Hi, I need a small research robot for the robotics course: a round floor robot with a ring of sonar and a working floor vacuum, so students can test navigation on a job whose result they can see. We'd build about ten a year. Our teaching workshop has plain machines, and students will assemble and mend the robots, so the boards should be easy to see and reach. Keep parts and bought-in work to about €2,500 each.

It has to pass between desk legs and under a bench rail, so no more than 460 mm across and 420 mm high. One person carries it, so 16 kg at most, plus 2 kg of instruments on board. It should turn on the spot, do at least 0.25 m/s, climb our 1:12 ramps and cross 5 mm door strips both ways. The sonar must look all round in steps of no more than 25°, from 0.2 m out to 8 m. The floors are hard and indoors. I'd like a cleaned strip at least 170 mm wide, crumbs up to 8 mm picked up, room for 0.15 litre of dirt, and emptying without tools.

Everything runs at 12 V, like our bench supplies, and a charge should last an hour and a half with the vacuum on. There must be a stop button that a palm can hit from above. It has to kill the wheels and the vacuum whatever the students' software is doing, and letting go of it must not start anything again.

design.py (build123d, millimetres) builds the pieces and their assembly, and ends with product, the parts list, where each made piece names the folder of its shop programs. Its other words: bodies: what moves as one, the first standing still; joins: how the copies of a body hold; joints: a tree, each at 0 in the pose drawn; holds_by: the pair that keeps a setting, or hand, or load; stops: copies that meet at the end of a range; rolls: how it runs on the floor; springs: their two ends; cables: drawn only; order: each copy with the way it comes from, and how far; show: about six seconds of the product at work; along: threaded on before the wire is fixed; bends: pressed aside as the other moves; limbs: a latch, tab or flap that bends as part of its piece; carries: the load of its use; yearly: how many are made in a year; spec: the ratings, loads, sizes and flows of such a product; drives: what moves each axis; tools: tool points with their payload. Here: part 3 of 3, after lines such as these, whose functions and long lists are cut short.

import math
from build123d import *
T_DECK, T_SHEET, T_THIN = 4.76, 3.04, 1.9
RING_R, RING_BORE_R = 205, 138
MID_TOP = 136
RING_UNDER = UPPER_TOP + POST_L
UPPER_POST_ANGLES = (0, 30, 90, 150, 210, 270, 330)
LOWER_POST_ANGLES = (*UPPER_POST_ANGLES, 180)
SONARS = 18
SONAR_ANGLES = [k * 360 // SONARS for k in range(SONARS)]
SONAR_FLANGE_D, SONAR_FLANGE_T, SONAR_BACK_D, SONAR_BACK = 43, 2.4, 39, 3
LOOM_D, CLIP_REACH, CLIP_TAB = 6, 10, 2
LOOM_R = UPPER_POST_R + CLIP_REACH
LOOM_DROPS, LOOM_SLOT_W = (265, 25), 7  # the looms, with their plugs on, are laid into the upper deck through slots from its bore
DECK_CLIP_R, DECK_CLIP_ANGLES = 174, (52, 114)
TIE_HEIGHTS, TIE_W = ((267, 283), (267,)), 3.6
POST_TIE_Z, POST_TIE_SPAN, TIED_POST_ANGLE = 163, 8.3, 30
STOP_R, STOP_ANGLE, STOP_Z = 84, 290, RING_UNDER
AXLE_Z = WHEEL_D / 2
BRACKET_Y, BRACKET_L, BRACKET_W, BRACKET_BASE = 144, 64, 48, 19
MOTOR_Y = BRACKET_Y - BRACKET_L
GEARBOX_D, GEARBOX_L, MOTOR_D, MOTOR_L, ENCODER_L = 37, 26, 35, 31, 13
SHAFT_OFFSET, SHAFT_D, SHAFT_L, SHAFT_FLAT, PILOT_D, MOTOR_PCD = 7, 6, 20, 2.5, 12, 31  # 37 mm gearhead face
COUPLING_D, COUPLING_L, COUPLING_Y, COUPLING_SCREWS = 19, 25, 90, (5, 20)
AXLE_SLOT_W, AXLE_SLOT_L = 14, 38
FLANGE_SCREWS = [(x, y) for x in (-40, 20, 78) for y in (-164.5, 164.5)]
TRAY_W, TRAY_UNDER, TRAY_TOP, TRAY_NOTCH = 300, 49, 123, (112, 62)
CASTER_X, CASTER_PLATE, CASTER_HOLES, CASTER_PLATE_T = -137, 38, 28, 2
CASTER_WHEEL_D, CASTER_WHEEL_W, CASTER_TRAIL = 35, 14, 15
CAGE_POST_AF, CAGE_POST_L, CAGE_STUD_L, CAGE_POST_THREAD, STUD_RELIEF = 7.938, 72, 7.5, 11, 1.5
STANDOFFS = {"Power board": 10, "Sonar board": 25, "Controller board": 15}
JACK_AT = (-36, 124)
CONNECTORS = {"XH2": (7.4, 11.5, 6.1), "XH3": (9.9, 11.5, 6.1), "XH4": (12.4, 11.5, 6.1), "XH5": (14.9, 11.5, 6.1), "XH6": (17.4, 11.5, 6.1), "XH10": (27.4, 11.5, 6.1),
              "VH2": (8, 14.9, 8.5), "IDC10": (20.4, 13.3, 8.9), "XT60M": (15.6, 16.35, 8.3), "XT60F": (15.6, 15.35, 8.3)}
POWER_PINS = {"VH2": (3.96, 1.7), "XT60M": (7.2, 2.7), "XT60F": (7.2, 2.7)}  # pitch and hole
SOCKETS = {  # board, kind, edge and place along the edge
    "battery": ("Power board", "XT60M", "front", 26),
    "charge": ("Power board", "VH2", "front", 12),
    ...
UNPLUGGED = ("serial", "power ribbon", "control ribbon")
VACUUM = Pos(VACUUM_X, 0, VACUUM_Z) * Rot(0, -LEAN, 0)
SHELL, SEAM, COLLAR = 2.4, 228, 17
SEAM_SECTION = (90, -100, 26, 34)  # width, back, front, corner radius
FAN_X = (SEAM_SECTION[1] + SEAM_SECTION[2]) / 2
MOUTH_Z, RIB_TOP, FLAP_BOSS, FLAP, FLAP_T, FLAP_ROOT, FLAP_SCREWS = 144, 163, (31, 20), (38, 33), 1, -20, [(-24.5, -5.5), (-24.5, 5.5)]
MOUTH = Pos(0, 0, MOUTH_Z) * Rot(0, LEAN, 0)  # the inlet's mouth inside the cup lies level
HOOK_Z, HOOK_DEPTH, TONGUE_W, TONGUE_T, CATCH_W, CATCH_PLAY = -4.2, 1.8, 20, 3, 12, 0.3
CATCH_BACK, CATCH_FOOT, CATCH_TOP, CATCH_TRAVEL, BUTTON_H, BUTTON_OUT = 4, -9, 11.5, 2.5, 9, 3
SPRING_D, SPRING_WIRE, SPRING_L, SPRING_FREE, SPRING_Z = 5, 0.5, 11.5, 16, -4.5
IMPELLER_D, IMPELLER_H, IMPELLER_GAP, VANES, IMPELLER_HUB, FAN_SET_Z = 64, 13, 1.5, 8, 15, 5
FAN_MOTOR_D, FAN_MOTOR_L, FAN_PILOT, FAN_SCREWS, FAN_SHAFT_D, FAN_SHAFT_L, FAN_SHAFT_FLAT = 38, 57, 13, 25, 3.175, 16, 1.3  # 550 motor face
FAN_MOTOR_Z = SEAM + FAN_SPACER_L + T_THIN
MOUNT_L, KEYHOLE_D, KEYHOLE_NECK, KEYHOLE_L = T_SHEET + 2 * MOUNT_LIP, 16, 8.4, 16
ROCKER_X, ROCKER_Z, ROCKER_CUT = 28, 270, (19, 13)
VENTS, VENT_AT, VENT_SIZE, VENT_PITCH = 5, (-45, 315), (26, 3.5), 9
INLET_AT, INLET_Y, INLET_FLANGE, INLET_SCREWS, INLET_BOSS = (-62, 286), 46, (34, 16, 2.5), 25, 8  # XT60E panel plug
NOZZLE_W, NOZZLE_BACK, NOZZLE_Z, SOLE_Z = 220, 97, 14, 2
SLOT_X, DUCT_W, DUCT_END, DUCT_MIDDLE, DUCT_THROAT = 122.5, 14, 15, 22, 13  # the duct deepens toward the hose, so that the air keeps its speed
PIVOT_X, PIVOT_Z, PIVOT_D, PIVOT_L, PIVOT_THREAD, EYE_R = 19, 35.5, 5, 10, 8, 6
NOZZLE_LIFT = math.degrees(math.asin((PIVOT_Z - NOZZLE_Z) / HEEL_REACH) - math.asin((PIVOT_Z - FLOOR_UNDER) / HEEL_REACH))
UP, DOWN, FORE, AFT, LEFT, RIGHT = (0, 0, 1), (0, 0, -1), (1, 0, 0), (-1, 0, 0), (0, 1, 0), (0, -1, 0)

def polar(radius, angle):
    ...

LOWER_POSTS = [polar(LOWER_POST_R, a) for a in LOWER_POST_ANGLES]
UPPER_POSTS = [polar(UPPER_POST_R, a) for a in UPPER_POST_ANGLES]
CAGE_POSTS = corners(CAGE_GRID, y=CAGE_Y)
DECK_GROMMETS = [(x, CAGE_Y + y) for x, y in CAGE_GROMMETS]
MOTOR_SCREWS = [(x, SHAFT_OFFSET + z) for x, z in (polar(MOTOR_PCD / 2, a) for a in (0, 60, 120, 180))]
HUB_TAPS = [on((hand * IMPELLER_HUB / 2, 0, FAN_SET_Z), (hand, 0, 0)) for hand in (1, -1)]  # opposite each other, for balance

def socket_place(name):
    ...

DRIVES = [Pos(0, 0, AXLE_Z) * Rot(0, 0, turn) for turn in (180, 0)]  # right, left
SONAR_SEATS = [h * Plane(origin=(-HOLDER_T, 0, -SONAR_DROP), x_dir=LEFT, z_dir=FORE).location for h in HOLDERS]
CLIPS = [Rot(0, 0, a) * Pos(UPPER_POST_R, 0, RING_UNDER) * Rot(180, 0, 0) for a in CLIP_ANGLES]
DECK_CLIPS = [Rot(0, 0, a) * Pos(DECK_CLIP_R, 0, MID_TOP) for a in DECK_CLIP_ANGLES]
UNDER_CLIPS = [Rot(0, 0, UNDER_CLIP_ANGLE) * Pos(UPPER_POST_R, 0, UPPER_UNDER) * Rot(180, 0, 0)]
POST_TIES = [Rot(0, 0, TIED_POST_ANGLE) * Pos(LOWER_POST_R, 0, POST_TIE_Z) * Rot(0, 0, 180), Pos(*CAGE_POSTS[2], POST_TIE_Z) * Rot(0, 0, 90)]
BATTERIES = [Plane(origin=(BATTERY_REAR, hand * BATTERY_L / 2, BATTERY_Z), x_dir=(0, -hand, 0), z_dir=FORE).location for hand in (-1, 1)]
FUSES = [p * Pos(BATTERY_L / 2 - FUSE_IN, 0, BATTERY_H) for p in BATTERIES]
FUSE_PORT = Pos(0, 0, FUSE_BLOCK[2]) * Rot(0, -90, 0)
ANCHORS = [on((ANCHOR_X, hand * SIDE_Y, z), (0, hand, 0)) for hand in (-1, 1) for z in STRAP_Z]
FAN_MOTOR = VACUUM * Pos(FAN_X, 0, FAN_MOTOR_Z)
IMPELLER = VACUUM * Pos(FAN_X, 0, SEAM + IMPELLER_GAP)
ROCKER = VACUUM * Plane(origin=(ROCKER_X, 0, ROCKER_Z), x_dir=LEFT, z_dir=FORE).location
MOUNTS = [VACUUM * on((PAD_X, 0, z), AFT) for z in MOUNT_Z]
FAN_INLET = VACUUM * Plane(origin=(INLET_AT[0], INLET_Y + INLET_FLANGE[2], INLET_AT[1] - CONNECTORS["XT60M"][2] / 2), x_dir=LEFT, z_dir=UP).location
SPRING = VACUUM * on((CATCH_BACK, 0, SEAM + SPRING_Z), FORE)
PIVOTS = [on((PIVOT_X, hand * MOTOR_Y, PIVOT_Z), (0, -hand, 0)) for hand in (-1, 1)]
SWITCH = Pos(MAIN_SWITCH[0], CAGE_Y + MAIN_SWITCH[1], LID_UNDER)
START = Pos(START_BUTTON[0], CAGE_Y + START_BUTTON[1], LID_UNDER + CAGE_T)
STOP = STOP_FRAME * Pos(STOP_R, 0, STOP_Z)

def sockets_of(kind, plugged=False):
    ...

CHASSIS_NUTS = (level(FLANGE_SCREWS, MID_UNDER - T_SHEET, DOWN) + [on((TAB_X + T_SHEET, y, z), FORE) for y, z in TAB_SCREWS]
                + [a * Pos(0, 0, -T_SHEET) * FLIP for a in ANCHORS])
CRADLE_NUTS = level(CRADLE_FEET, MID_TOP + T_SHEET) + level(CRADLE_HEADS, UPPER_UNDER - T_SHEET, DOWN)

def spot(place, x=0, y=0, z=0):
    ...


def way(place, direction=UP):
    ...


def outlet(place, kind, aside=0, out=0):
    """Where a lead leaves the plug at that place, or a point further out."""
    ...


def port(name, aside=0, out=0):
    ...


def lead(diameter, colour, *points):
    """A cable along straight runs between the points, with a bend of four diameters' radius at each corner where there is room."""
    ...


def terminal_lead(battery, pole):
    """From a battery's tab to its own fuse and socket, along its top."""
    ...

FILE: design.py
def battery_lead(battery, pole):
    """From a battery's plug, over the right drive, to the power board."""
    start, end = FUSES[battery] * FUSE_PORT, port("battery", -POLE * pole)
    x, _, z = corner = outlet(start, "XT60F", POLE * pole, 12 + 6 * battery)
    rise = riser(0, 2.5 + 3 * battery, 2.5 - 2 * pole, z - 3 * battery, end[2])
    return [outlet(start, "XT60F", POLE * pole), corner, (x, *rise[0][1:]), *rise, end]


def riser(grommet, dx, dy, *heights):
    """Points of an upright run through one of the cage's grommets."""
    x, y = DECK_GROMMETS[grommet]
    return [(x + dx, y + dy, z) for z in heights]


def motor_cap(drive, x, *heights):
    return [spot(DRIVES[drive], x, MOTOR_Y - GEARBOX_L - MOTOR_L - ENCODER_L / 2, SHAFT_OFFSET + MOTOR_D / 2 - 1 + z) for z in (0, *heights)]


def vacuum(x, y, z):
    return spot(VACUUM, x, y, z)


LOOM_Z = RING_UNDER - LOOM_D / 2 - 1


def loom(angle, z=LOOM_Z):
    return (*polar(LOOM_R, angle), z)


def sonar_lead(k, onward):
    """A transducer's coaxial lead, up to where it lies in the loom; onward is the loom's way round."""
    angle, start = SONAR_ANGLES[k], spot(SONAR_SEATS[k], SONAR_BACK_D / 2 - 3, 0, -SONAR_FLANGE_T - SONAR_BACK - 4)
    return [start, spot(SONAR_SEATS[k], SONAR_BACK_D / 2 - 3, 0, -20), loom(angle + 4 * onward, LOOM_Z - 12), loom(angle + 7 * onward), loom(angle + 11 * onward)]


def shield_lead(k):
    """The coaxial lead's braid, from the tab on the transducer's cover."""
    tab, z = SONAR_FLANGE_D / 2 - 0.5, -SONAR_FLANGE_T - SONAR_BACK - 4
    return [spot(SONAR_SEATS[k], tab, 0, z), spot(SONAR_SEATS[k], tab, 0, z - 3), spot(SONAR_SEATS[k], SONAR_BACK_D / 2 - 3, 0, z - 7)]


def deck_loom(angle, z=MID_TOP + LOOM_D / 2 + 1):
    return (*polar(DECK_CLIP_R + CLIP_REACH, angle), z)


def beside_loom(hand, z):
    """A point of the stop button's leads, where they come down with the right loom."""
    return spot(Rot(0, 0, RIGHT_DROP), LOOM_R - LOOM_D / 2 - 0.8, 0.9 * hand, z)


RIGHT_DROP, LEFT_DROP = LOOM_DROPS
JACK_TAB, STOP_TAB, POLE = MID_TOP - 19, -33, POWER_PINS["XT60M"][0] / 2
FAN_TAB = FAN_MOTOR_Z + FAN_MOTOR_L + 6
INLET_X, INLET_Z, INLET_BACK = *INLET_AT, INLET_Y + INLET_FLANGE[2] - CONNECTORS["XT60M"][1]
LOOM_TIE, ENCODER_TIE = POST_TIES
UNDER_LOOM = UNDER_CLIPS[0] * Pos(CLIP_REACH, 0, LOOM_D / 2 + 1)

# Rails and what hangs on them:
#   12 V battery  two 9 Ah batteries, each behind its own 15 A fuse and keyed XT60 plug, on 1.5 mm2 wires that meet in the "battery" plug (XT60, 30 A);
#                 7.1 A rated, 24.7 A at most (fan starting at its limit of 18.4 A, both wheels at their 3 A), which is 12.4 A from each battery
#   charge        the 3 A charge socket > "charge" > a blocking diode and a 2 A fuse on the power board, so that its pin is dead; 0.5 mm2 wire
#   12 V control  behind a 1 A fuse and the main switch ("panel" socket), 0.3 A: the 5 V converter and both relays' coils; 0.33 mm2 wire
#   stop circuit  control > stop button ("stop" socket) > start button ("panel" socket) > the holding relay, which then bridges the start button; it drops at a stop or at
#                 switching off, and only the start button brings it back; the controller reads it (ARMED) and the drives' rail (VSENSE), which shows a welded contact
#   12 V drives   charged through the holding relay and 47 ohm, then switched on by a 30 A relay, whose coil hangs on the holding relay and the controller's enable transistor
#                 each gearmotor: a DRV8871 bridge, 1.1 A rated and limited to 3 A, by "left motor" and "right motor" (XH, 3 A); 0.33 mm2 pair
#                 fan motor: a 10 A slow-blow fuse and a MOSFET that a shunt and its amplifier chop at 18.4 A (its peak torque), 4.6 A rated, by "fan", the fan inlet (both XT60) and the 20 A vacuum switch; 1 mm2 wire
#                 a jammed fan: a cut-out on the power board turns that MOSFET off after 1 to 2 s above 9 A, until the main switch is opened
#   5 V logic     2 A converter on the power board > ribbon cable > controller, ranging module, both encoders ("left encoder", "right encoder"; shielded leads), sonar board ("select out")
#   sonar bus     the ranging module's burst (0 to 400 V for 0.3 ms, 245 V rms; both its boards are varnished) > "bus out" > reed relays > "right loom" and "left loom" > nine
#                 transducers each, on 1.8 mm coaxial leads; a loom is made up and tested on the bench, with its braids joined in its plug and push-on clips for the transducers' tabs
CABLES = [
    *[lead(2.6, colour, *run(battery, pole)) for run in (terminal_lead, battery_lead) for battery in (0, 1) for pole, colour in ((1, "red"), (-1, "black"))],
    *[lead(1.6, colour, (JACK_AT[0], JACK_AT[1] + 2 * hand, JACK_TAB), (JACK_AT[0], JACK_AT[1] + 2 * hand, 103), (-11 - hand, 70, 103), (-11 - hand, -86 + hand, 103),
           *riser(0, -1.5 - hand, -6 + hand, 103, port("charge")[2]), port("charge", 2 * hand)) for hand, colour in ((-1, "red"), (1, "black"))],
    *[lead(1.6, "red", spot(SWITCH, x, 0, -12), spot(SWITCH, x, 7 * hand, -12), spot(SWITCH, 40, 7 * hand, -12), port("panel", 2.5 + 1.25 * hand, 17), port("panel", 2.5 + 1.25 * hand))
      for x, hand in ((0, 1), (4.7, -1))],
    *[lead(1.6, "blue", spot(START, 0, 2.5 * hand, -15), spot(START, 10, 2.5 * hand, -15), spot(START, 22, 11 + hand, -15), spot(START, 75, 11 + hand, -15), port("panel", 1.25 * hand - 2.5, 20),
           port("panel", 1.25 * hand - 2.5)) for hand in (-1, 1)],
    lead(3, "black", *motor_cap(0, -4, 30), *riser(1, 0, -6, 100, port("right motor")[2]), port("right motor")),
    lead(3, "black", *motor_cap(1, 4, 38), (6, -50, 107), *riser(1, 0, 6, 107, port("left motor")[2]), port("left motor")),
    lead(3, "dark grey", *motor_cap(0, 4, 42), *riser(1, 5, 0, 112, 144), spot(ENCODER_TIE, 9.5, 0, -6), spot(ENCODER_TIE, 9.5, 0, 10), port("right encoder", out=16), port("right encoder")),
    lead(3, "dark grey", *motor_cap(1, -4, 46), (-2, -48, 116), *riser(0, 4, -5, 116, port("left encoder")[2]), port("left encoder")),
    lead(2.8, "grey", port("select out"), port("select out", out=10), port("select in", out=10), port("select in")),
    lead(1.8, "black", port("bus out"), port("bus out", out=9), port("bus in", out=9), port("bus in")),
    *[lead(1.6, "black", spot(STOP, 0, 3 * hand, STOP_TAB), spot(STOP, 0, 3 * hand, STOP_TAB - 9), beside_loom(hand, 332), beside_loom(hand, 236), (*port("stop", 1.25 * hand, 31)[:2], 224),
           port("stop", 1.25 * hand, 31), port("stop", 1.25 * hand)) for hand in (-1, 1)],
    *[lead(2.2, colour, port("fan", POLE * hand), port("fan", POLE * hand, 26 + 2 * hand), (-102 - 2 * hand, 72, 156), outlet(FAN_INLET, "XT60M", POLE * hand, 24), outlet(FAN_INLET, "XT60M", POLE * hand))
      for hand, colour in ((1, "red"), (-1, "black"))],
    lead(2.2, "black", vacuum(INLET_X - POLE, INLET_BACK, INLET_Z), vacuum(INLET_X - POLE, 20, INLET_Z), vacuum(INLET_X - POLE, 18, FAN_TAB + 16), vacuum(FAN_X, 14, FAN_TAB + 16), vacuum(FAN_X, 14, FAN_TAB)),
    lead(2.2, "red", vacuum(INLET_X + POLE, INLET_BACK, INLET_Z), vacuum(INLET_X + POLE, 23, INLET_Z), vacuum(-16, 26, ROCKER_Z), spot(ROCKER, 4, 0, -32), spot(ROCKER, 4, 0, -18)),
    lead(2.2, "red", spot(ROCKER, -4, 0, -18), spot(ROCKER, -4, 0, -34), vacuum(-10, -14, FAN_TAB + 16), vacuum(FAN_X, -14, FAN_TAB + 16), vacuum(FAN_X, -14, FAN_TAB)),
    lead(LOOM_D, "black", *[loom(a) for a in range(355, RIGHT_DROP + 5, -5)], loom(RIGHT_DROP), loom(RIGHT_DROP, 220), spot(UNDER_LOOM, 0, -14), spot(UNDER_LOOM, 0, 30), port("right loom", out=39),
         port("right loom")),
    lead(3.5, "black", *[loom(a) for a in range(210, RIGHT_DROP, 5)], loom(RIGHT_DROP), loom(RIGHT_DROP, LOOM_Z - 30)),

    lead(LOOM_D, "black", *[loom(a) for a in range(180, LEFT_DROP + 5, -5)], loom(LEFT_DROP), loom(LEFT_DROP, 230), spot(LOOM_TIE, POST_TIE_SPAN, 0, 16), spot(LOOM_TIE, POST_TIE_SPAN, 0, -23),
         deck_loom(42), deck_loom(49), deck_loom(55), deck_loom(66, 152), deck_loom(80, 156), deck_loom(94, 152),
         deck_loom(111), deck_loom(117), deck_loom(123), (-128, 105, 144), (-128, 0, 148), port("left loom", out=57), port("left loom")),
    *[lead(1.8, "black", *sonar_lead(k, 1 if a == 20 or 190 < a < RIGHT_DROP else -1)) for k, a in enumerate(SONAR_ANGLES)],
    *[lead(0.8, "black", *shield_lead(k)) for k in range(SONARS)],
]


# ======== Pieces, joins and order

BLACK, BRIGHT = "#2e2d2a anodised aluminium", "stainless steel"
SHEET, PLATE = "aluminium 5052-H32", "aluminium 6061-T6"
CASTER_NAME, TRANSDUCERS = "ball-race swivel caster, 35 mm wheel, 25 kg", range(1, SONARS + 1)
GEARMOTOR = "DC gear motor 37 mm 12 V 10 W 50:1 with quadrature encoder and suppression capacitors"
FAN_MOTOR_NAME = "DC motor 550 size 12 V 55 W 16000 rpm with suppression capacitors"


def made(folder, material, finish, **more):
    return {"folder": folder, "material": material, "finish": finish, **more}


def unit(name, material, finish, grams, **more):
    return {"bought": name, "material": material, "finish": finish, "grams": grams, **more}


def standard(name, finish, *pieces):
    return {piece: {"bought": name, "finish": finish} for piece in pieces}


def thread(male, d, pitch, start, end):
    return {"male": male, "d": d, "pitch": pitch, "from": start, "to": end}


def copies(name, first, last=None):
    """Copies 1 to first of a piece, or first to last."""
    return [f"{name}-{k}" for k in (range(first, last + 1) if last else range(1, first + 1))]


def share(name, index, count):
    """The copies that belong to the index-th of several like groups."""
    return copies(name, (index - 1) * count + 1, index * count)


def put(names, direction=None, travel=30, **more):
    return {"put": [names] if isinstance(names, str) else names, **({"from": direction, "travel": travel} if direction else {}), **more}


def group(name, steps, direction=None, travel=30, **more):
    return [{"group": name, "steps": steps}, put(f"@{name}", direction, travel, **more)]


def each(name, places, travel=20, first=1):
    """One step for each copy, which comes in down the z axis of its place."""
    return [put(f"{name}-{k}", way(place), travel) for k, place in enumerate(places, first)]


def socket_copy(name):
    kind = SOCKETS[name][1]
    return f"Socket {kind}-{sockets_of(kind).index(name) + 1}"


def plug_copy(name):
    kind = SOCKETS[name][1]
    return f"Plug {kind}-{sockets_of(kind, True).index(name) + 1}"


def wheel_body(k):
    names = ("Gearmotor shaft", "Coupling", "Axle", "Axle spacer", "Drive pin", "Wheel hub", "Tyre", "Wheel washer", "Wheel nut", "Bearing inner ring")
    return [f"{name}-{k}" for name in names] + [f"Bearing inner ring-{k + 2}", *share("Coupling set screw, thread lock", k, 2)]


def drive_steps(k):
    out, back = way(DRIVES[k - 1], LEFT), way(DRIVES[k - 1], RIGHT)
    bearing = lambda n: [f"Bearing inner ring-{n}", f"Bearing outer ring-{n}"]
    return group(f"drive {k}", [
        put(f"Drive bracket-{k}"),
        put(share("Bracket dowel", k, 2), DOWN),
        put([f"Gearmotor-{k}", f"Gearmotor shaft-{k}"], back),
        put(share("Gearmotor screw, thread lock", k, 4), out, 75),
        put(f"Coupling-{k}", out, 60),
        *group(f"axle {k}", [put(f"Axle-{k}"), put(bearing(k), back), put(bearing(k + 2), out, 50)], out, 50),
        put(share("Coupling set screw, thread lock", k, 2), UP),
        put(f"Bearing keeper-{k}", out, 45),
        put(share("Keeper screw", k, 2), out, 45),
    ], path=[(0, 0, AXLE_SLOT_L), [35 * v for v in back], (0, 0, 110)]) + [put(share("Bracket screw, thread lock", k, 4), DOWN)]


def wheel_steps(k):
    out = way(DRIVES[k - 1], LEFT)
    return [put(f"Axle spacer-{k}", out, 45), put(f"Drive pin-{k}", FORE, 25), *group(f"wheel {k}", [put(f"Wheel hub-{k}"), put(f"Tyre-{k}", out)], out),
            put(f"Wheel washer-{k}", out), put(f"Wheel nut-{k}", out)]


def battery_steps(k):
    """Each battery gets its fuse and socket on the bench, so that no live metal is bare when it goes in."""
    return group(f"battery {k}", [put(f"Battery-{k}"), put(f"Battery fuse-{k}", FORE), put(share("Battery receptacle", k, 2), way(BATTERIES[k - 1], AFT), 12)], AFT, 130)


def strap_steps(k):
    return [*group(f"buckle {k}", [put([f"Buckle-{k}", f"Buckle cam-{k}"]), put(f"Strap tail-{k}", in_place="threaded")], RIGHT), put(f"Strap-{k}", in_place="threaded")]


def board_steps(board, standoff_name, extra=()):
    names = [socket_copy(name) for name, row in SOCKETS.items() if row[0] == board]
    return [put(copies(standoff_name, 4), UP), *group(board.lower(), [put(f"{board}-1"), put([*names, *extra], UP)], UP)]


def sonar_steps(k):
    out, back = way(SONAR_SEATS[k - 1]), way(SONAR_SEATS[k - 1], DOWN)
    steps = [put(f"Sonar holder-{k}"), put(f"Sonar transducer-{k}", back, 45), put(f"Transducer retainer-{k}", back, 45), put(share("Transducer screw", k, 4), out, 15)]
    return group(f"sonar {k}", steps, DOWN, 55)


ALONG, AGAINST, AHEAD = way(VACUUM), way(VACUUM, DOWN), way(VACUUM, FORE)
PLUGGED = [name for name in SOCKETS if name not in UNPLUGGED]
LOWER, RING_CLIPS, ALL_CLIPS = len(LOWER_POSTS), len(CLIPS), len(CLIPS + DECK_CLIPS + UNDER_CLIPS)
POSTS = LOWER + len(UPPER_POSTS)

product = {
    "name": "Research mobile robot with sonar ring and floor vacuum",
    "yearly": 10,
    "pieces": {
        "Chassis": made("chassis", SHEET, BLACK),
        "Battery tray": made("battery_tray", SHEET, BLACK),
        "Seat pad": made("seat_pad", "rubber EPDM", "black rubber"),
        "Wall pad": made("wall_pad", "rubber EPDM", "black rubber"),
        "Strap": made("strap", "fabric", "#c4583c fabric"),
        "Strap tail": made("strap_tail", "fabric", "#c4583c fabric"),
        "Drive bracket": made("drive_bracket", PLATE, BLACK),
        "Bearing keeper": made("bearing_keeper", SHEET, BLACK),
        "Axle": made("axle", "stainless steel 303", BRIGHT),
        "Axle spacer": made("axle_spacer", PLATE, "aluminium"),
        "Wheel hub": made("wheel_hub", "acetal (POM)", "#e8e6d4 plastic"),
        "Skid": made("skid", "acetal (POM)", "black plastic"),
        "Middle deck": made("middle_deck", PLATE, BLACK, threads=[thread(False, 4, 0.7, (x, y, T_DECK), (x, y, 0)) for x, y in CAGE_POSTS]),
        "Upper deck": made("upper_deck", PLATE, BLACK),
        "Sonar plate": made("sonar_plate", PLATE, BLACK),
        "Post": made("post", PLATE, BLACK),
        "Sonar holder": made("sonar_holder", "aluminium 6063-T6", BLACK),
        "Transducer retainer": made("transducer_retainer", "ABS", "black plastic"),
        "Cage floor": made("cage_floor", "acrylic", "clear"),
        "Cage lid": made("cage_lid", "acrylic", "clear"),
        "Cage post": made("cage_post", "brass C360", "nickel", threads=[thread(True, 4, 0.7, (0, 0, -CAGE_STUD_L), (0, 0, -STUD_RELIEF))]),
        "Power board": made("power_board", "FR4", "#1c3524 plastic"),
        "Sonar board": made("sonar_board", "FR4", "#1c3524 plastic"),
        "Controller board": made("controller_board", "FR4", "#1c3524 plastic"),
        "Vacuum housing": made("vacuum_housing", "PETG", "#141519 plastic"),
        "Dust cup": made("dust_cup", "PETG", "#3f1b18 plastic"),
        "Fan shroud": made("fan_shroud", "ABS", "black plastic"),
        "Cup catch": made("cup_catch", "PETG", "#22343c plastic"),
        "Catch spring": made("catch_spring", "stainless steel 304", BRIGHT),
        "Cup seal": made("cup_seal", "foam", "black rubber"),
        "Inlet flap": made("inlet_flap", "rubber EPDM", "black rubber"),
        "Fan motor plate": made("fan_motor_plate", SHEET, "aluminium"),
        "Fan spacer": made("fan_spacer", PLATE, "aluminium"),
        "Standpipe": made("standpipe", "aluminium 6063-T6", "aluminium"),
        "Cradle": made("cradle", SHEET, BLACK),
        "Nozzle": made("nozzle", "PETG", "#26241f plastic"),
        "Nozzle sole": made("nozzle_sole", "PETG", "#26241f plastic"),
        "Hose bracket": made("hose_bracket", SHEET, BLACK),
        "Stop bracket": made("stop_bracket", PLATE, BLACK),
        "Hose": made("hose", "rubber EPDM", "#1c1e2a rubber"),
        "Gearmotor": unit(GEARMOTOR, "steel", "zinc steel", 200, threads=[thread(False, 3, 0.5, (x, -z, 0), (x, -z, -6)) for x, z in MOTOR_SCREWS]),
        "Gearmotor shaft": unit(GEARMOTOR, "steel", BRIGHT, 6),
        "Coupling": unit("Oldham coupling 19 x 25, bores 6, 1.7 N m", "aluminium", "aluminium", 14, threads=[thread(False, 3, 0.5, (0, -COUPLING_D / 2, z), (0, -SHAFT_D / 2, z)) for z in COUPLING_SCREWS]),
        "Tyre": unit("solid tyre 92 x 22 for a 78 rim", "rubber", "black rubber", 45),
        "Caster plate": unit(CASTER_NAME, "steel", "zinc steel", 35),
        "Caster fork": unit(CASTER_NAME, "steel", "zinc steel", 25),
        "Caster wheel": unit(CASTER_NAME, "TPU", "black rubber", 15),
        "Battery": unit("sealed lead-acid battery 12 V 9 Ah, 4.8 tabs", "ABS", "#1c1c1a plastic", 2700),
        "Battery receptacle": unit("fully insulated crimp receptacle 4.8, 15 A", "PA6", "blue plastic", 1),
        "Battery fuse": unit("XT60 socket with blade fuse holder and 15 A fuse", "PA6", "black plastic", 12),
        "Battery plug": unit("cable plug XT60, male, keyed, 30 A", "PA6", "#c9a227 plastic", 4),
        "Buckle": unit("cam buckle clip for 15 mm webbing", "steel", "chrome", 5),
        "Buckle cam": unit("cam buckle clip for 15 mm webbing", "steel", "blackened steel", 2),
        "Sonar transducer": unit("electrostatic ultrasonic transducer 50 kHz, 600 series", "steel", "#34302a paint", 8),
        "Ranging module": unit("sonar ranging module 6500 series, 5 V 0.5 W", "FR4", "#3a4a2c plastic", 19),
        "Loom clip": unit("nylon P-clip for 6 mm cable", "PA6", "black plastic", 0.6),
        "Cable tie": unit("cable tie 3.6 x 100", "PA6", "white plastic", 0.4),
        "Post tie": unit("cable tie 3.6 x 100", "PA6", "white plastic", 0.4),
        "Grommet": unit("rubber grommet, bore 19, for a 22 hole", "rubber", "black rubber", 2),
        "Loom grommet": unit("split rubber grommet, bore 10, for a 13 hole", "rubber", "black rubber", 1),
        "Vacuum mount": unit("rubber isolation grommet, bore 6, for a 9 hole", "rubber", "black rubber", 0.7),
        "Mount sleeve": unit("flanged steel sleeve 4.2 x 6 for an isolation grommet", "steel", "zinc steel", 1.5),
        "Nozzle pivot, thread lock": unit("shoulder screw 5 x 10, M4", "steel", "blackened steel", 4, threads=[thread(True, 4, 0.7, (0, 0, 0), (0, 0, -PIVOT_THREAD))]),
        "Ribbon cable": unit("ribbon cable 10-way with two keyed IDC plugs", "PVC", "#a8a498 plastic", 6),
        "Main switch": unit("miniature toggle switch 28 V 5 A", "steel", "chrome", 9, threads=[thread(True, 6, 0.75, (0, 0, 0), (0, 0, 8))]),
        "Vacuum switch": unit("rocker switch 12 V 20 A", "PA6", "#8fb4bd plastic", 5),
        "Stop button": unit("emergency stop button 16 mm, normally closed, 3 A", "PA6", "yellow plastic", 14, threads=[thread(True, 16, 1, (0, 0, 0), (0, 0, -15))]),
        "Stop button head": unit("emergency stop button 16 mm, normally closed, 3 A", "PA6", "red plastic", 5),
        "Start button": unit("flat push button 12 mm, momentary, normally open, 2 A", "brass", "nickel", 6, threads=[thread(True, 12, 1, (0, 0, 0), (0, 0, -10))]),
        "Charge socket": unit("DC panel socket 5.5 x 2.1, 12 V 3 A", "brass", "nickel", 5, threads=[thread(True, 8, 1, (0, 0, 0), (0, 0, -10))]),
        "Fan motor": unit(FAN_MOTOR_NAME, "steel", "zinc steel", 215, threads=[thread(False, 3, 0.5, (x, 0, 0), (x, 0, 7)) for x in (-FAN_SCREWS / 2, FAN_SCREWS / 2)]),
        "Fan motor shaft": unit(FAN_MOTOR_NAME, "steel", BRIGHT, 4),
        "Filter": unit("pleated air filter cartridge 62 x 58 with rubber cuff", "felt", "white plastic", 20),
        "Impeller": unit("aluminium radial impeller 64 x 13, bore 3.175, balanced to G6.3 for 20000 rpm", "aluminium", "aluminium", 20,
                         threads=[thread(False, 3, 0.5, (hand * IMPELLER_HUB / 2, 0, FAN_SET_Z), (hand * FAN_SHAFT_D / 2, 0, FAN_SET_Z)) for hand in (-1, 1)]),
        "Fan inlet": unit("panel connector XT60E, male, keyed, 30 A", "PA6", "#c9a227 plastic", 5),
        "Hose clamp": unit("worm-drive hose clip 25-40", "stainless steel 304", BRIGHT, 14),
        **{f"Standoff {n}": unit(f"hexagon standoff M3 x {n}, male-female", "brass", "nickel", round(0.2 * n, 1), threads=[thread(True, 3, 0.5, (0, 0, 0), (0, 0, -6)), thread(False, 3, 0.5, (0, 0, n), (0, 0, n - 7))])
           for n in STANDOFFS.values()},
        **{f"Socket {kind}": unit(f"right-angle board socket {kind}, keyed", "PA6", "black plastic" if kind == "IDC10" else "#cfcab4 plastic", 1) for kind in CONNECTORS if "XT" not in kind},
        **{f"Plug {kind}": unit(f"crimp plug {kind}, keyed", "PA6", "#cfcab4 plastic", 1) for kind in CONNECTORS if kind[1] == "H" and sockets_of(kind, True)},
        **{f"Socket {kind}": unit(f"right-angle board connector XT60PW, {own}, keyed, 30 A", "PA6", "#c9a227 plastic", 4) for kind, own in (("XT60M", "male"), ("XT60F", "female"))},
        **{f"Plug {kind}": unit(f"cable plug XT60, {mate}, keyed, 30 A", "PA6", "#c9a227 plastic", 4) for kind, mate in (("XT60M", "female"), ("XT60F", "male"))},
        **standard("ISO7380 M4x12", "blackened steel", "Skid screw", "Deck screw", "Post foot screw", "Post head screw", "Cradle screw", "Hose bracket screw", "Housing screw, nylon patch",
                   "Ring screw, thread lock", "Stop bracket screw"),
        **standard("ISO7380 M4x12", BRIGHT, "Lid screw"),
        **standard("ISO7380 M4x10", "blackened steel", "Bracket screw, thread lock", "Tray screw", "Strap screw, thread lock"),
        **standard("ISO7380 M4x8", "blackened steel", "Caster screw, thread lock"),
        **standard("ISO7380 M3x8", "blackened steel", "Keeper screw", "Fan spacer screw, nylon patch", "Holder screw"),
        **standard("ISO7380 M3x6", "blackened steel", "Fan motor screw, nylon patch"),
        **standard("ISO4762 M3x10", "blackened steel", "Gearmotor screw, thread lock"),
        **standard("ISO4026 M3x5", "blackened steel", "Coupling set screw, thread lock", "Impeller set screw, nylon patch"),
        **standard("ISO7045 M4x12", "chrome", "Clip screw", "Ring front screw, thread lock"),
        **standard("ISO7380 M3x6", BRIGHT, "Board screw"),
        **standard("TAPPING 2.9x9.5", "chrome", "Transducer screw", "Sole screw", "Shroud screw", "Flap screw", "Inlet screw"),
        **standard("CLINCH M4", "zinc steel", "Chassis nut", "Tray nut", "Cradle nut", "Hose bracket nut", "Stop bracket nut"),
        **standard("INSERT M4x6", "brass", "Housing insert"),
        **standard("ISO10511 M4", "zinc steel", "Clip nut"),
        **standard("ISO7040 M6", "zinc steel", "Wheel nut"),
        **standard("ISO7089 M4", "zinc steel", "Strap washer"),
        **standard("ISO7089 M6", "zinc steel", "Wheel washer"),
        **standard("ISO4035 M6x0.75", "nickel", "Main switch nut"),
        **standard("ISO4035 M8x1", "nickel", "Charge socket nut"),
        **standard("ISO4035 M12x1", "nickel", "Start button nut"),
        **standard("ISO4035 M16x1", "blackened steel", "Stop button nut"),
        **standard("ISO2338 3x20", BRIGHT, "Drive pin"),
        **standard("ISO2338 4x10", BRIGHT, "Bracket dowel"),
        **standard("BEARING 608", BRIGHT, "Bearing inner ring", "Bearing outer ring"),  # shielded and greased; balls and shields are not drawn
    },
    "bodies": {
        "frame": ["Chassis-1"],
        "right wheel": wheel_body(1),
        "left wheel": wheel_body(2),
        "caster fork": ["Caster fork-1"],
        "caster wheel": ["Caster wheel-1"],
        "fan": ["Fan motor shaft-1", "Impeller-1", *copies("Impeller set screw, nylon patch", 2)],
        "nozzle": ["Nozzle-1", "Nozzle sole-1", *copies("Sole screw", 4), "Hose-1", "Hose clamp-1"],
        "cup catch": ["Cup catch-1"],
    },
    "joins": [
        *[[n, "Chassis-1", "press"] for n in copies("Chassis nut", len(CHASSIS_NUTS))],
        *[[n, "Battery tray-1", "press"] for n in copies("Tray nut", 4)],
        *[[n, "Cradle-1", "press"] for n in copies("Cradle nut", 4)],
        *[[n, f"{name}-1", "press"] for name in ("Hose bracket", "Stop bracket") for n in copies(f"{name} nut", 2)],
        *[[n, "Vacuum housing-1", "press"] for n in copies("Housing insert", 2)],  # knurled inserts, melted in
        *[[n, "Cradle-1", "snap"] for n in copies("Vacuum mount", 2)],
        ["Vacuum switch-1", "Vacuum housing-1", "press"],  # it snaps in on its own catches
        ["Filter-1", "Fan shroud-1", "press"],  # its cuff is stretched on, by 3 %
        ["Cup seal-1", "Fan shroud-1", "glue"],
        *[[n, "Battery tray-1", "glue"] for n in [*copies("Seat pad", 2), "Wall pad-1"]],
        *[[n, f"Drive bracket-{k}", "press"] for k in (1, 2) for n in share("Bracket dowel", k, 2)],
        *[[f"Bearing inner ring-{n}", f"Axle-{k}", "press"] for k in (1, 2) for n in (k, k + 2)],
        *[[f"Tyre-{k}", f"Wheel hub-{k}", "press"] for k in (1, 2)],
        *[[n, f"Battery-{k}", "press"] for k in (1, 2) for n in share("Battery receptacle", k, 2)],  # their spring rolls grip the blades
        *[[f"Battery fuse-{k}", f"Battery-{k}", "glue"] for k in (1, 2)],  # by adhesive tape
        *[[f"Battery plug-{k}", f"Battery fuse-{k}", "press"] for k in (1, 2)],  # held by its contacts
        ["Plug XT60M-2", "Fan inlet-1", "press"],  # held by its contacts
        *[[f"Buckle-{k}", f"Strap-{k}", "clamp"] for k in (1, 2)],
        *[[f"Strap tail-{k}", f"Buckle-{k}", "tie"] for k in (1, 2)],  # looped round the bar, with both ends under one screw
        *[[strap_name, n, "tie"] for strap_name in copies("Strap", 2) for n in copies("Battery", 2)],  # strapped against the wall pad, not knotted
        ["Hose clamp-1", "Hose-1", "clamp"],
        ["Hose-1", "Nozzle-1", "press"],  # its cuff is stretched on, by 3 %, and squeezed by the clip
        ["Standpipe-1", "Dust cup-1", "glue"],
        ["Ranging module-1", "Controller board-1", "solder"],  # by the pins of its two headers, which are not drawn
        *[[socket_copy(name), f"{row[0]}-1", "solder"] for name, row in SOCKETS.items()],  # by their pins, which are not drawn
        *[[plug_copy(name), socket_copy(name), "press"] for name in PLUGGED],  # plugs are held by their contacts and lock ramps, and pull out by hand
        *[["Ribbon cable-1", socket_copy(name), "press"] for name in sockets_of("IDC10")],  # held by its contacts
        *[[f"Cable tie-{k}", f"Post-{LOWER + 1 + UPPER_POST_ANGLES.index(drop + 5)}", "tie"] for k, drop in enumerate([d for d, heights in zip(LOOM_DROPS, TIE_HEIGHTS) for _ in heights], 1)],
        ["Post tie-1", f"Post-{1 + LOWER_POST_ANGLES.index(TIED_POST_ANGLE)}", "tie"],
        ["Post tie-2", "Cage post-3", "tie"],
    ],
    "joints": [
        {"name": "right wheel", "type": "hinge", "on": "frame", "moves": "right wheel", "at": (0, -BRACKET_Y, AXLE_Z), "axis": LEFT},
        {"name": "left wheel", "type": "hinge", "on": "frame", "moves": "left wheel", "at": (0, BRACKET_Y, AXLE_Z), "axis": LEFT},
        {"name": "caster swivel", "type": "hinge", "on": "frame", "moves": "caster fork", "at": (CASTER_X, 0, TRAY_UNDER - 8), "axis": UP},
        {"name": "caster wheel", "type": "hinge", "on": "caster fork", "moves": "caster wheel", "at": (CASTER_X - CASTER_TRAIL, 0, CASTER_WHEEL_D / 2), "axis": LEFT},
        {"name": "fan", "type": "hinge", "on": "frame", "moves": "fan", "at": spot(FAN_MOTOR), "axis": ALONG},
        {"name": "nozzle", "type": "hinge", "on": "frame", "moves": "nozzle", "at": (PIVOT_X, 0, PIVOT_Z), "axis": RIGHT, "range": [0, NOZZLE_LIFT], "holds_by": "load"},  # the floor lifts it
        {"name": "cup catch", "type": "slide", "on": "frame", "moves": "cup catch", "at": spot(SPRING), "axis": way(VACUUM, AFT), "range": [0, CATCH_TRAVEL]},
    ],
    "stops": [
        {"joint": "nozzle", "at": 0, "between": ["Nozzle-1", "Chassis-1"]},
        {"joint": "nozzle", "at": NOZZLE_LIFT, "between": ["Nozzle sole-1", "Chassis-1"]},
        {"joint": "cup catch", "at": 0, "between": ["Cup catch-1", "Vacuum housing-1"]},
        {"joint": "cup catch", "at": CATCH_TRAVEL, "between": ["Cup catch-1", "Fan shroud-1"]},
    ],
    "springs": [{"copy": "Catch spring-1", "from": ["frame", spot(SPRING)], "to": ["cup catch", spot(SPRING, z=SPRING_L)]}],
    "limbs": [{"name": "inlet flap", "of": "Inlet flap-1", "box": [(FLAP_ROOT, -FLAP[1], -1), (FLAP[0], FLAP[1], FLAP_T + 1)], "at": spot(VACUUM * MOUTH, FLAP_ROOT, 0, FLAP_T / 2), "axis": RIGHT,
               "range": [0, 60]}],
    "bends": [["Hose-1", n] for n in ("Hose bracket-1", "Standpipe-1", "Dust cup-1")],  # the bellows shortens by 12 as the nozzle rises, while its collar stays in the bracket
    "drives": [
        {"joint": "right wheel", "by": ["Gearmotor-1", "Gearmotor shaft-1"], "rated": 0.5, "peak": 1.5, "speed": 384},
        {"joint": "left wheel", "by": ["Gearmotor-2", "Gearmotor shaft-2"], "rated": 0.5, "peak": 1.5, "speed": 384},
        {"joint": "fan", "by": ["Fan motor-1", "Fan motor shaft-1"], "rated": 0.025, "peak": 0.1, "speed": 96000},
    ],
    "rolls": {"along": FORE, "wheels": [["right wheel", "Tyre-1"], ["left wheel", "Tyre-2"], ["caster wheel", "Caster wheel-1"]]},
    "tools": [{"on": "Middle deck-1", "at": (0, 135, MID_TOP), "payload_kg": 2}],
    "carries": [{"on": ["Middle deck-1"], "newtons": 20}],
    "cables": CABLES,
    "order": [
        put("Chassis-1"),
        *each("Chassis nut", CHASSIS_NUTS, 10),
        put(copies("Skid", 2), DOWN),
        put(copies("Skid screw", 2), UP),
        *drive_steps(1),
        *drive_steps(2),
        *group("tray", [put("Battery tray-1"), put(copies("Tray nut", 4), UP), put(["Caster plate-1", "Caster fork-1", "Caster wheel-1"], DOWN), put(copies("Caster screw, thread lock", 4), DOWN, 50),
                        put(copies("Seat pad", 2), UP, 80), put("Wall pad-1", AFT, 100)], AFT),
        put(copies("Tray screw", 4), AFT, 110),
        *group("nozzle", [put("Nozzle-1"), put("Nozzle sole-1", DOWN), put(copies("Sole screw", 4), DOWN), *group("hose", [put("Hose-1"), put("Hose clamp-1", AGAINST)], ALONG)], FORE, 110),
        *[put(f"Nozzle pivot, thread lock-{k}", path=[[25 * v for v in way(p)], (25, 0, 0), (0, 0, 110)]) for k, p in enumerate(PIVOTS, 1)],
        *group("hose bracket", [put("Hose bracket-1"), put(copies("Hose bracket nut", 2), DOWN)], ALONG),
        *battery_steps(1),
        *battery_steps(2),
        put(copies("Battery plug", 2), FORE, 12),
        *strap_steps(1),
        *strap_steps(2),
        *each("Strap washer", ANCHORS),
        *each("Strap screw, thread lock", ANCHORS),
        *wheel_steps(1),
        *wheel_steps(2),
        *group("middle deck", [
            put("Middle deck-1"), put(copies("Post", LOWER), UP), put(copies("Post foot screw", LOWER), DOWN), put(copies("Grommet", 2), UP),
            put("Charge socket-1", UP, 45), put("Charge socket nut-1", DOWN, 40),
            *[put(copies(name, RING_CLIPS + 1, ALL_CLIPS - 1), side) for name, side in (("Loom clip", UP), ("Clip screw", DOWN), ("Clip nut", UP))],
            *group("cradle", [put("Cradle-1"), *each("Cradle nut", CRADLE_NUTS, 10)], UP), put(copies("Cradle screw", 2), DOWN),
        ], UP, 50),
        put(copies("Deck screw", len(FLANGE_SCREWS)) + copies("Hose bracket screw", 2), UP),
        put("Cage floor-1", UP, 130),
        *board_steps("Power board", "Standoff 10"),
        *board_steps("Sonar board", "Standoff 25"),
        *board_steps("Controller board", "Standoff 15", ["Ranging module-1"]),
        put(copies("Board screw", 4), UP),
        *[put(plug_copy(name), way(socket_place(name), FORE), 12) for name in PLUGGED],
        put("Ribbon cable-1", RIGHT, 15),
        put(copies("Cage post", 4), UP, 80),
        *group("lid", [put("Cage lid-1"), put("Main switch-1", DOWN), put(["Main switch nut-1", "Start button-1"], UP), put("Start button nut-1", DOWN)], UP),
        put(copies("Lid screw", 4), UP),
        *group("upper deck", [
            put("Upper deck-1"), put(copies("Post", LOWER + 1, POSTS), UP), put(copies("Post foot screw", LOWER + 1, POSTS), DOWN), put(copies("Loom grommet", 2), UP),
            *[put(f"{name}-{ALL_CLIPS}", side) for name, side in (("Loom clip", DOWN), ("Clip screw", UP), ("Clip nut", DOWN))],
        ], UP, 50),
        put(copies("Post head screw", LOWER) + copies("Cradle screw", 3, 4), UP),
        *group("sonar ring", [
            put("Sonar plate-1"), put(copies("Loom clip", RING_CLIPS), DOWN), put(copies("Clip screw", RING_CLIPS), UP), put(copies("Clip nut", RING_CLIPS), DOWN),
            *[step for k in TRANSDUCERS for step in sonar_steps(k)], put(copies("Holder screw", 2 * SONARS), UP),
            *group("stop", [put("Stop bracket-1"), put(copies("Stop bracket nut", 2), DOWN, 10), put(["Stop button-1", "Stop button head-1"], UP, 40), put("Stop button nut-1", DOWN, 40)], DOWN),
            put(copies("Stop bracket screw", 2), UP),
        ], UP, 70),
        put(["Ring front screw, thread lock-1", *copies("Ring screw, thread lock", len(UPPER_POSTS) - 1)], UP),
        *[put(name, in_place="tied") for name in copies("Cable tie", sum(map(len, TIE_HEIGHTS))) + copies("Post tie", 2)],
        *group("vacuum", [
            put("Vacuum housing-1"), *each("Housing insert", MOUNTS), *each("Vacuum mount", MOUNTS), *each("Mount sleeve", MOUNTS), *each("Housing screw, nylon patch", MOUNTS),
            put("Vacuum switch-1", way(ROCKER)), put("Fan inlet-1", LEFT), put(copies("Inlet screw", 2), LEFT),
            *group("fan", [
                put("Fan motor plate-1"), put(["Fan motor-1", "Fan motor shaft-1"], ALONG), put(copies("Fan motor screw, nylon patch", 2), AGAINST), put("Impeller-1", AGAINST),
                *each("Impeller set screw, nylon patch", [IMPELLER * p for p in HUB_TAPS], 40), put(copies("Fan spacer", 4), AGAINST), put(copies("Fan spacer screw, nylon patch", 4), ALONG),
                put("Fan shroud-1", AGAINST), put(copies("Fan spacer screw, nylon patch", 5, 8), AGAINST), put("Catch spring-1", AHEAD), put("Cup catch-1", AHEAD),
            ], AGAINST, 95),
            put(copies("Shroud screw", 4), AGAINST), put("Cup seal-1", AGAINST), put("Filter-1", AGAINST),
            *group("cup", [put("Dust cup-1"), put("Standpipe-1", AGAINST), put("Inlet flap-1", ALONG, 100), put(copies("Flap screw", 2), path=[(0, 0, 15), [90 * v for v in ALONG]])],
                   turn={"at": vacuum(SEAM_SECTION[1] + SHELL, 0, SEAM + HOOK_Z), "axis": LEFT, "angle": 9}, path=[[-3.5 * v for v in AHEAD], [80 * v for v in AGAINST]],
                   aside={"Cup catch-1": [-CATCH_TRAVEL * v for v in AHEAD]}),  # hooked on the tongue and swung shut: its rim pushes the catch back
        ], path=[[KEYHOLE_L * v for v in ALONG], [8.5 * v for v in AHEAD], (0, 0, 18), (30, 0, 30), (0, 0, 260)]),
        # To empty it, without tools: pull the fan's plug, lift the vacuum by its handle out of keyholes and hose and through the ring, and press the catch.
        put("Plug XT60M-2", LEFT, 12),
    ],
    "show": [
        {"move": {"roll": 400, "fan": 3600}, "seconds": 2, "steady": True},
        {"move": {"roll": 340, "caster swivel": 180, "fan": 4680}, "seconds": 0.6, "steady": True},
        {"move": {"roll": 60, "fan": 7200}, "seconds": 1.4, "steady": True},
        {"move": {"roll": 120, "caster swivel": 360, "fan": 8280}, "seconds": 0.6, "steady": True},
        {"move": {"roll": 400, "fan": 10800}, "seconds": 1.4, "steady": True},
    ],
    "spec": {
        "size": (2 * RING_R, 2 * RING_R, STOP_Z + 22),
        "grams": 12900,
        "volts": 12,
        "watts": 75,
        "run_hours": 1.5,
        "flows": [{"of": "air", "in": (SLOT_X, 0, SOLE_Z + 3), "out": vacuum(VENT_AT[0], -41, VENT_AT[1]), "open": {"inlet flap": 60}}],
    },
}
